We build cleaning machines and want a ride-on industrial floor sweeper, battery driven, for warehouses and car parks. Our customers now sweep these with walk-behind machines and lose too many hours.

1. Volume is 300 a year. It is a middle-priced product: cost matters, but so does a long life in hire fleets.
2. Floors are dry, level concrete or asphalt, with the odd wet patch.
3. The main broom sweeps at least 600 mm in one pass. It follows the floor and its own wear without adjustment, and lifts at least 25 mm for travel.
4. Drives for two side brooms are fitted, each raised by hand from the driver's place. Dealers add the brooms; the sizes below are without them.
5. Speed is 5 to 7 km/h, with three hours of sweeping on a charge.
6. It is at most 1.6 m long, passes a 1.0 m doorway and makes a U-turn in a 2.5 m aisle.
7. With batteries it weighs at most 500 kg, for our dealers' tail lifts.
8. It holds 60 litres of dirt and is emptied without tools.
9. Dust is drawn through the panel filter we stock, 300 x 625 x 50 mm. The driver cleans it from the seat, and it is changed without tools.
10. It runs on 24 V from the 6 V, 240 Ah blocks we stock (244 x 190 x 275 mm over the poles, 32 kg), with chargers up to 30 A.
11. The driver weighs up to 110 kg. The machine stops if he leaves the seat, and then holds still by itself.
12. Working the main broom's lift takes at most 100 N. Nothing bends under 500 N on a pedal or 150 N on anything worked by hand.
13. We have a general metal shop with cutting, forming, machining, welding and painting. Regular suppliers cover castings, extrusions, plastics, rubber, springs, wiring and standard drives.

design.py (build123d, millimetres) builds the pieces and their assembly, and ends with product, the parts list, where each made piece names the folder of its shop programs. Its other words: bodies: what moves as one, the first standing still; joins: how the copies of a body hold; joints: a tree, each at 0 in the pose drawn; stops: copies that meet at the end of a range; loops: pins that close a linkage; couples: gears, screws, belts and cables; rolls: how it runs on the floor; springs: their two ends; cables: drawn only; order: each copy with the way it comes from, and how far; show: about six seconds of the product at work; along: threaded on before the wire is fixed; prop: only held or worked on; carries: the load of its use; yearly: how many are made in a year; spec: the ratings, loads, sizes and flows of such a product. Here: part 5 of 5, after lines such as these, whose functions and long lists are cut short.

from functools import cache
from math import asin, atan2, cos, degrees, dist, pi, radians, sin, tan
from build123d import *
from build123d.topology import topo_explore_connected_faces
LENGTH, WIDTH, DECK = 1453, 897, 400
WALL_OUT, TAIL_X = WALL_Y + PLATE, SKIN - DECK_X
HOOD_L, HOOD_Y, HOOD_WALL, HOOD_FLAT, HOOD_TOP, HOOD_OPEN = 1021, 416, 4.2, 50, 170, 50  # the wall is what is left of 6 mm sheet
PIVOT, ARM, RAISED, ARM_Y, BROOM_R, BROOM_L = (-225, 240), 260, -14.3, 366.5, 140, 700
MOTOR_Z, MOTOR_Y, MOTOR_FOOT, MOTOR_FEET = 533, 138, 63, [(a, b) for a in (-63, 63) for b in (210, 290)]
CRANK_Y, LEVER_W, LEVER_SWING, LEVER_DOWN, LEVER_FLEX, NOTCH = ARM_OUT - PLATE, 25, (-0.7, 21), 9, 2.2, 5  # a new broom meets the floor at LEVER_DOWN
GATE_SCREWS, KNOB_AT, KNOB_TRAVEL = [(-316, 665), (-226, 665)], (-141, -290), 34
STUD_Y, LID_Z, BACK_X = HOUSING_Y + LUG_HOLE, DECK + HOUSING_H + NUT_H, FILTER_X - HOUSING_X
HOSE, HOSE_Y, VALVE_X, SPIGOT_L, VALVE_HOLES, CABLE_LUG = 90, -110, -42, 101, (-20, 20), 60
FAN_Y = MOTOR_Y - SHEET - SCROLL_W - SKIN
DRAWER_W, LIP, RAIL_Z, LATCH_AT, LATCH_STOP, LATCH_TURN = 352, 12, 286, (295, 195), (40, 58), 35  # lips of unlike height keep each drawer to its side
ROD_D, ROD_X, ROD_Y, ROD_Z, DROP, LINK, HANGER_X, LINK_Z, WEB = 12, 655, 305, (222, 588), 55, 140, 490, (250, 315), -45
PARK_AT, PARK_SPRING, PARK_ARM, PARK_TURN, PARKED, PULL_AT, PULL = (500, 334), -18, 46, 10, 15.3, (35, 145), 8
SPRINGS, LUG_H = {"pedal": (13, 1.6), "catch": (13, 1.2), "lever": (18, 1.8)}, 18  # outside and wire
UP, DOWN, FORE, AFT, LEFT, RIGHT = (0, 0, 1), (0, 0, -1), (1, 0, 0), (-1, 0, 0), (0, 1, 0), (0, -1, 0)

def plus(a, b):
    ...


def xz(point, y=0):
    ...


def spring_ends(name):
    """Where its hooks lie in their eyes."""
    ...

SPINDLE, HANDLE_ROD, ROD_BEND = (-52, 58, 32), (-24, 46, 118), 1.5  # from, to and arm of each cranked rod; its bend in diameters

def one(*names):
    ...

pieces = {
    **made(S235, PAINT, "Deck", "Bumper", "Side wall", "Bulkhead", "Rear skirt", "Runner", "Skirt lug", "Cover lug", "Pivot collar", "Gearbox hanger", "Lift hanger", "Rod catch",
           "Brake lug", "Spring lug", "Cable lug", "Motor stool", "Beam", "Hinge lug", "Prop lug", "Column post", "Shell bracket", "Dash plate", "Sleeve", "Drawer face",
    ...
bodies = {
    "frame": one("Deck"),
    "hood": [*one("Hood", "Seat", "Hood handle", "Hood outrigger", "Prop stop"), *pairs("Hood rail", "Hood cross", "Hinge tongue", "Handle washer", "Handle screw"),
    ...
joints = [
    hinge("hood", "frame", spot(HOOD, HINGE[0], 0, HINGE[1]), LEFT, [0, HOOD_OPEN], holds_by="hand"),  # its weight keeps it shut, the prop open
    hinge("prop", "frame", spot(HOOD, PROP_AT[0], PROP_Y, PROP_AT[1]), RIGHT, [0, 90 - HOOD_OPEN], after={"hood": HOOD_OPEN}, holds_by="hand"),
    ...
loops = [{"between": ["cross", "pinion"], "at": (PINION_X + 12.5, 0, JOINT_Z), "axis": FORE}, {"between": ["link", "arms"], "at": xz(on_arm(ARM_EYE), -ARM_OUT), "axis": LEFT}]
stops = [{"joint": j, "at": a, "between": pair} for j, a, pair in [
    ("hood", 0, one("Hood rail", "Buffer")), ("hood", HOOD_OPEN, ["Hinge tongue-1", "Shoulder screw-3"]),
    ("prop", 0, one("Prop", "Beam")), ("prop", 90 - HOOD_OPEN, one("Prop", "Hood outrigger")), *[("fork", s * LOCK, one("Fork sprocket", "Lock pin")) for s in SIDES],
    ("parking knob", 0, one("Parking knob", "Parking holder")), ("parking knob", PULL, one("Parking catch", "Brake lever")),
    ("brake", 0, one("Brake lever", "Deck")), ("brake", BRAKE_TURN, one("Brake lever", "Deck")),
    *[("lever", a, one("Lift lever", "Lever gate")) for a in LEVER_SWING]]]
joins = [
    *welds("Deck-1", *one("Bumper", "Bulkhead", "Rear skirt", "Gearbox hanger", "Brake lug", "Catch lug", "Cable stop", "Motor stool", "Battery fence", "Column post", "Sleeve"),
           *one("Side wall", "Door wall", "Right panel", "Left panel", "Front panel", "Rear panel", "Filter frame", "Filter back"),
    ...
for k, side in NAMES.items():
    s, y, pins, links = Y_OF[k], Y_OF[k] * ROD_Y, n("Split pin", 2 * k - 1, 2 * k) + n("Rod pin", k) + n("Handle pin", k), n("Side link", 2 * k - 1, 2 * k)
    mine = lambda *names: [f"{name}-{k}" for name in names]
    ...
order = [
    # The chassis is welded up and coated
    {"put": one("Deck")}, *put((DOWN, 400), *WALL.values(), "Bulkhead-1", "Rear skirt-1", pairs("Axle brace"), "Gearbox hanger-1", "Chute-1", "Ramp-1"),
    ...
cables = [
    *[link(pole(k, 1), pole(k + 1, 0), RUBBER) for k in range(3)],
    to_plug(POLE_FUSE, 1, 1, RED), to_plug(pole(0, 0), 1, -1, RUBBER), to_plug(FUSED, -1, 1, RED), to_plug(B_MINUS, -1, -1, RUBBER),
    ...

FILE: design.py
product = {
    "name": "Ride-on industrial floor sweeper", "yearly": 300, "pieces": pieces, "bodies": bodies, "joins": joins, "joints": joints, "stops": stops, "loops": loops, "order": order,
    "cables": cables,
    "couples": [
        {"follows": "pinion", "drive": "fork", "between": one("Pinion", "Fork sprocket"), "belt": "Chain-1"},
        {"follows": "countershaft", "drive": "motor", "between": one("Large pulley", "Motor pulley"), "belt": "Motor belt-1"},
        {"follows": "broom", "drive": "countershaft", "between": one("Broom pulley", "Small pulley"), "belt": "Broom belt-1"},
        {"follows": "brake arm", "drive": "brake", "ratio": 1.5, "cable": True},
        {"follows": "parking", "drive": "parking knob", "ratio": PARK_TURN / PULL, "cable": True},
        {"follows": "valve", "drive": "shut-off", "ratio": -90 / KNOB_TRAVEL, "cable": True}],
    "springs": [{"copy": f"{name.title()} spring-1", "from": [body, a], "to": ["frame", b]} for name, body in zip(SPRINGS, ("brake", "parking", "lever")) for a, b in [spring_ends(name)]],
    "rolls": {"along": FORE, "wheels": [["right wheel", "Rear tyre-1"], ["left wheel", "Rear tyre-2"], ["front wheel", "Front tyre-1"]]},
    "carries": [{"on": one("Seat"), "newtons": 1200}],
    "spec": {"size": [LENGTH, WIDTH, 1300], "grams": 415000, "volts": 24, "watts": 1020, "run_hours": 4,  # the height is that of the seat's back
             "work": [{"drive": "lever", "by": "arm", "out": "arms", "travel": 19}],
             "loads": [{"joint": "brake", "newtons": 600}, {"joint": "lever", "newtons": 200}, {"joint": "steering", "newton_metres": 33},
                       {"on": "T-handle-1", "newtons": 200, "way": AFT, "at": (ROD_X, -ROD_Y, ROD_Z[1])},
                       {"on": "Drawer grip-1", "newtons": 300, "way": RIGHT, "at": xz(plus(LATCH_AT, (70, 0)), -WALL_OUT - HANDLE_ROD[1])}],
             "flows": [{"of": "air", "bar": 0.005, "in": (BACK_X + 40, HOSE_Y, MOTOR_Z), "out": (PIVOT[0] + 100, FAN_Y + 30, MOTOR_Z + 90), "open": {"shut-off": 0}, "bore": 35}]},
    "show": [{"move": {"leaf": LEVER_FLEX}, "seconds": 0.2}, {"move": {"lever": LEVER_DOWN}, "seconds": 0.4}, {"move": {"leaf": 0}, "seconds": 0.1},
             {"move": {"roll": 600, "motor": 7200, "accelerator": 25}, "seconds": 1.8, "steady": True}, {"move": {"leaf": LEVER_FLEX}, "seconds": 0.1},
             {"move": {"fork": 45, "accelerator": 0, "lever": 0, "brake": PARKED, "right latch": LATCH_TURN}, "seconds": 1},
             {"move": {"right drawer": 260, "fork": 0, "leaf": 0, "parking knob": PULL}, "seconds": 1.1}, {"move": {"hood": HOOD_OPEN}, "seconds": 1.1},
             {"move": {"prop": 90 - HOOD_OPEN}, "seconds": 0.4}, {"move": {"hood": HOOD_OPEN - 3}, "seconds": 0.2}],
}
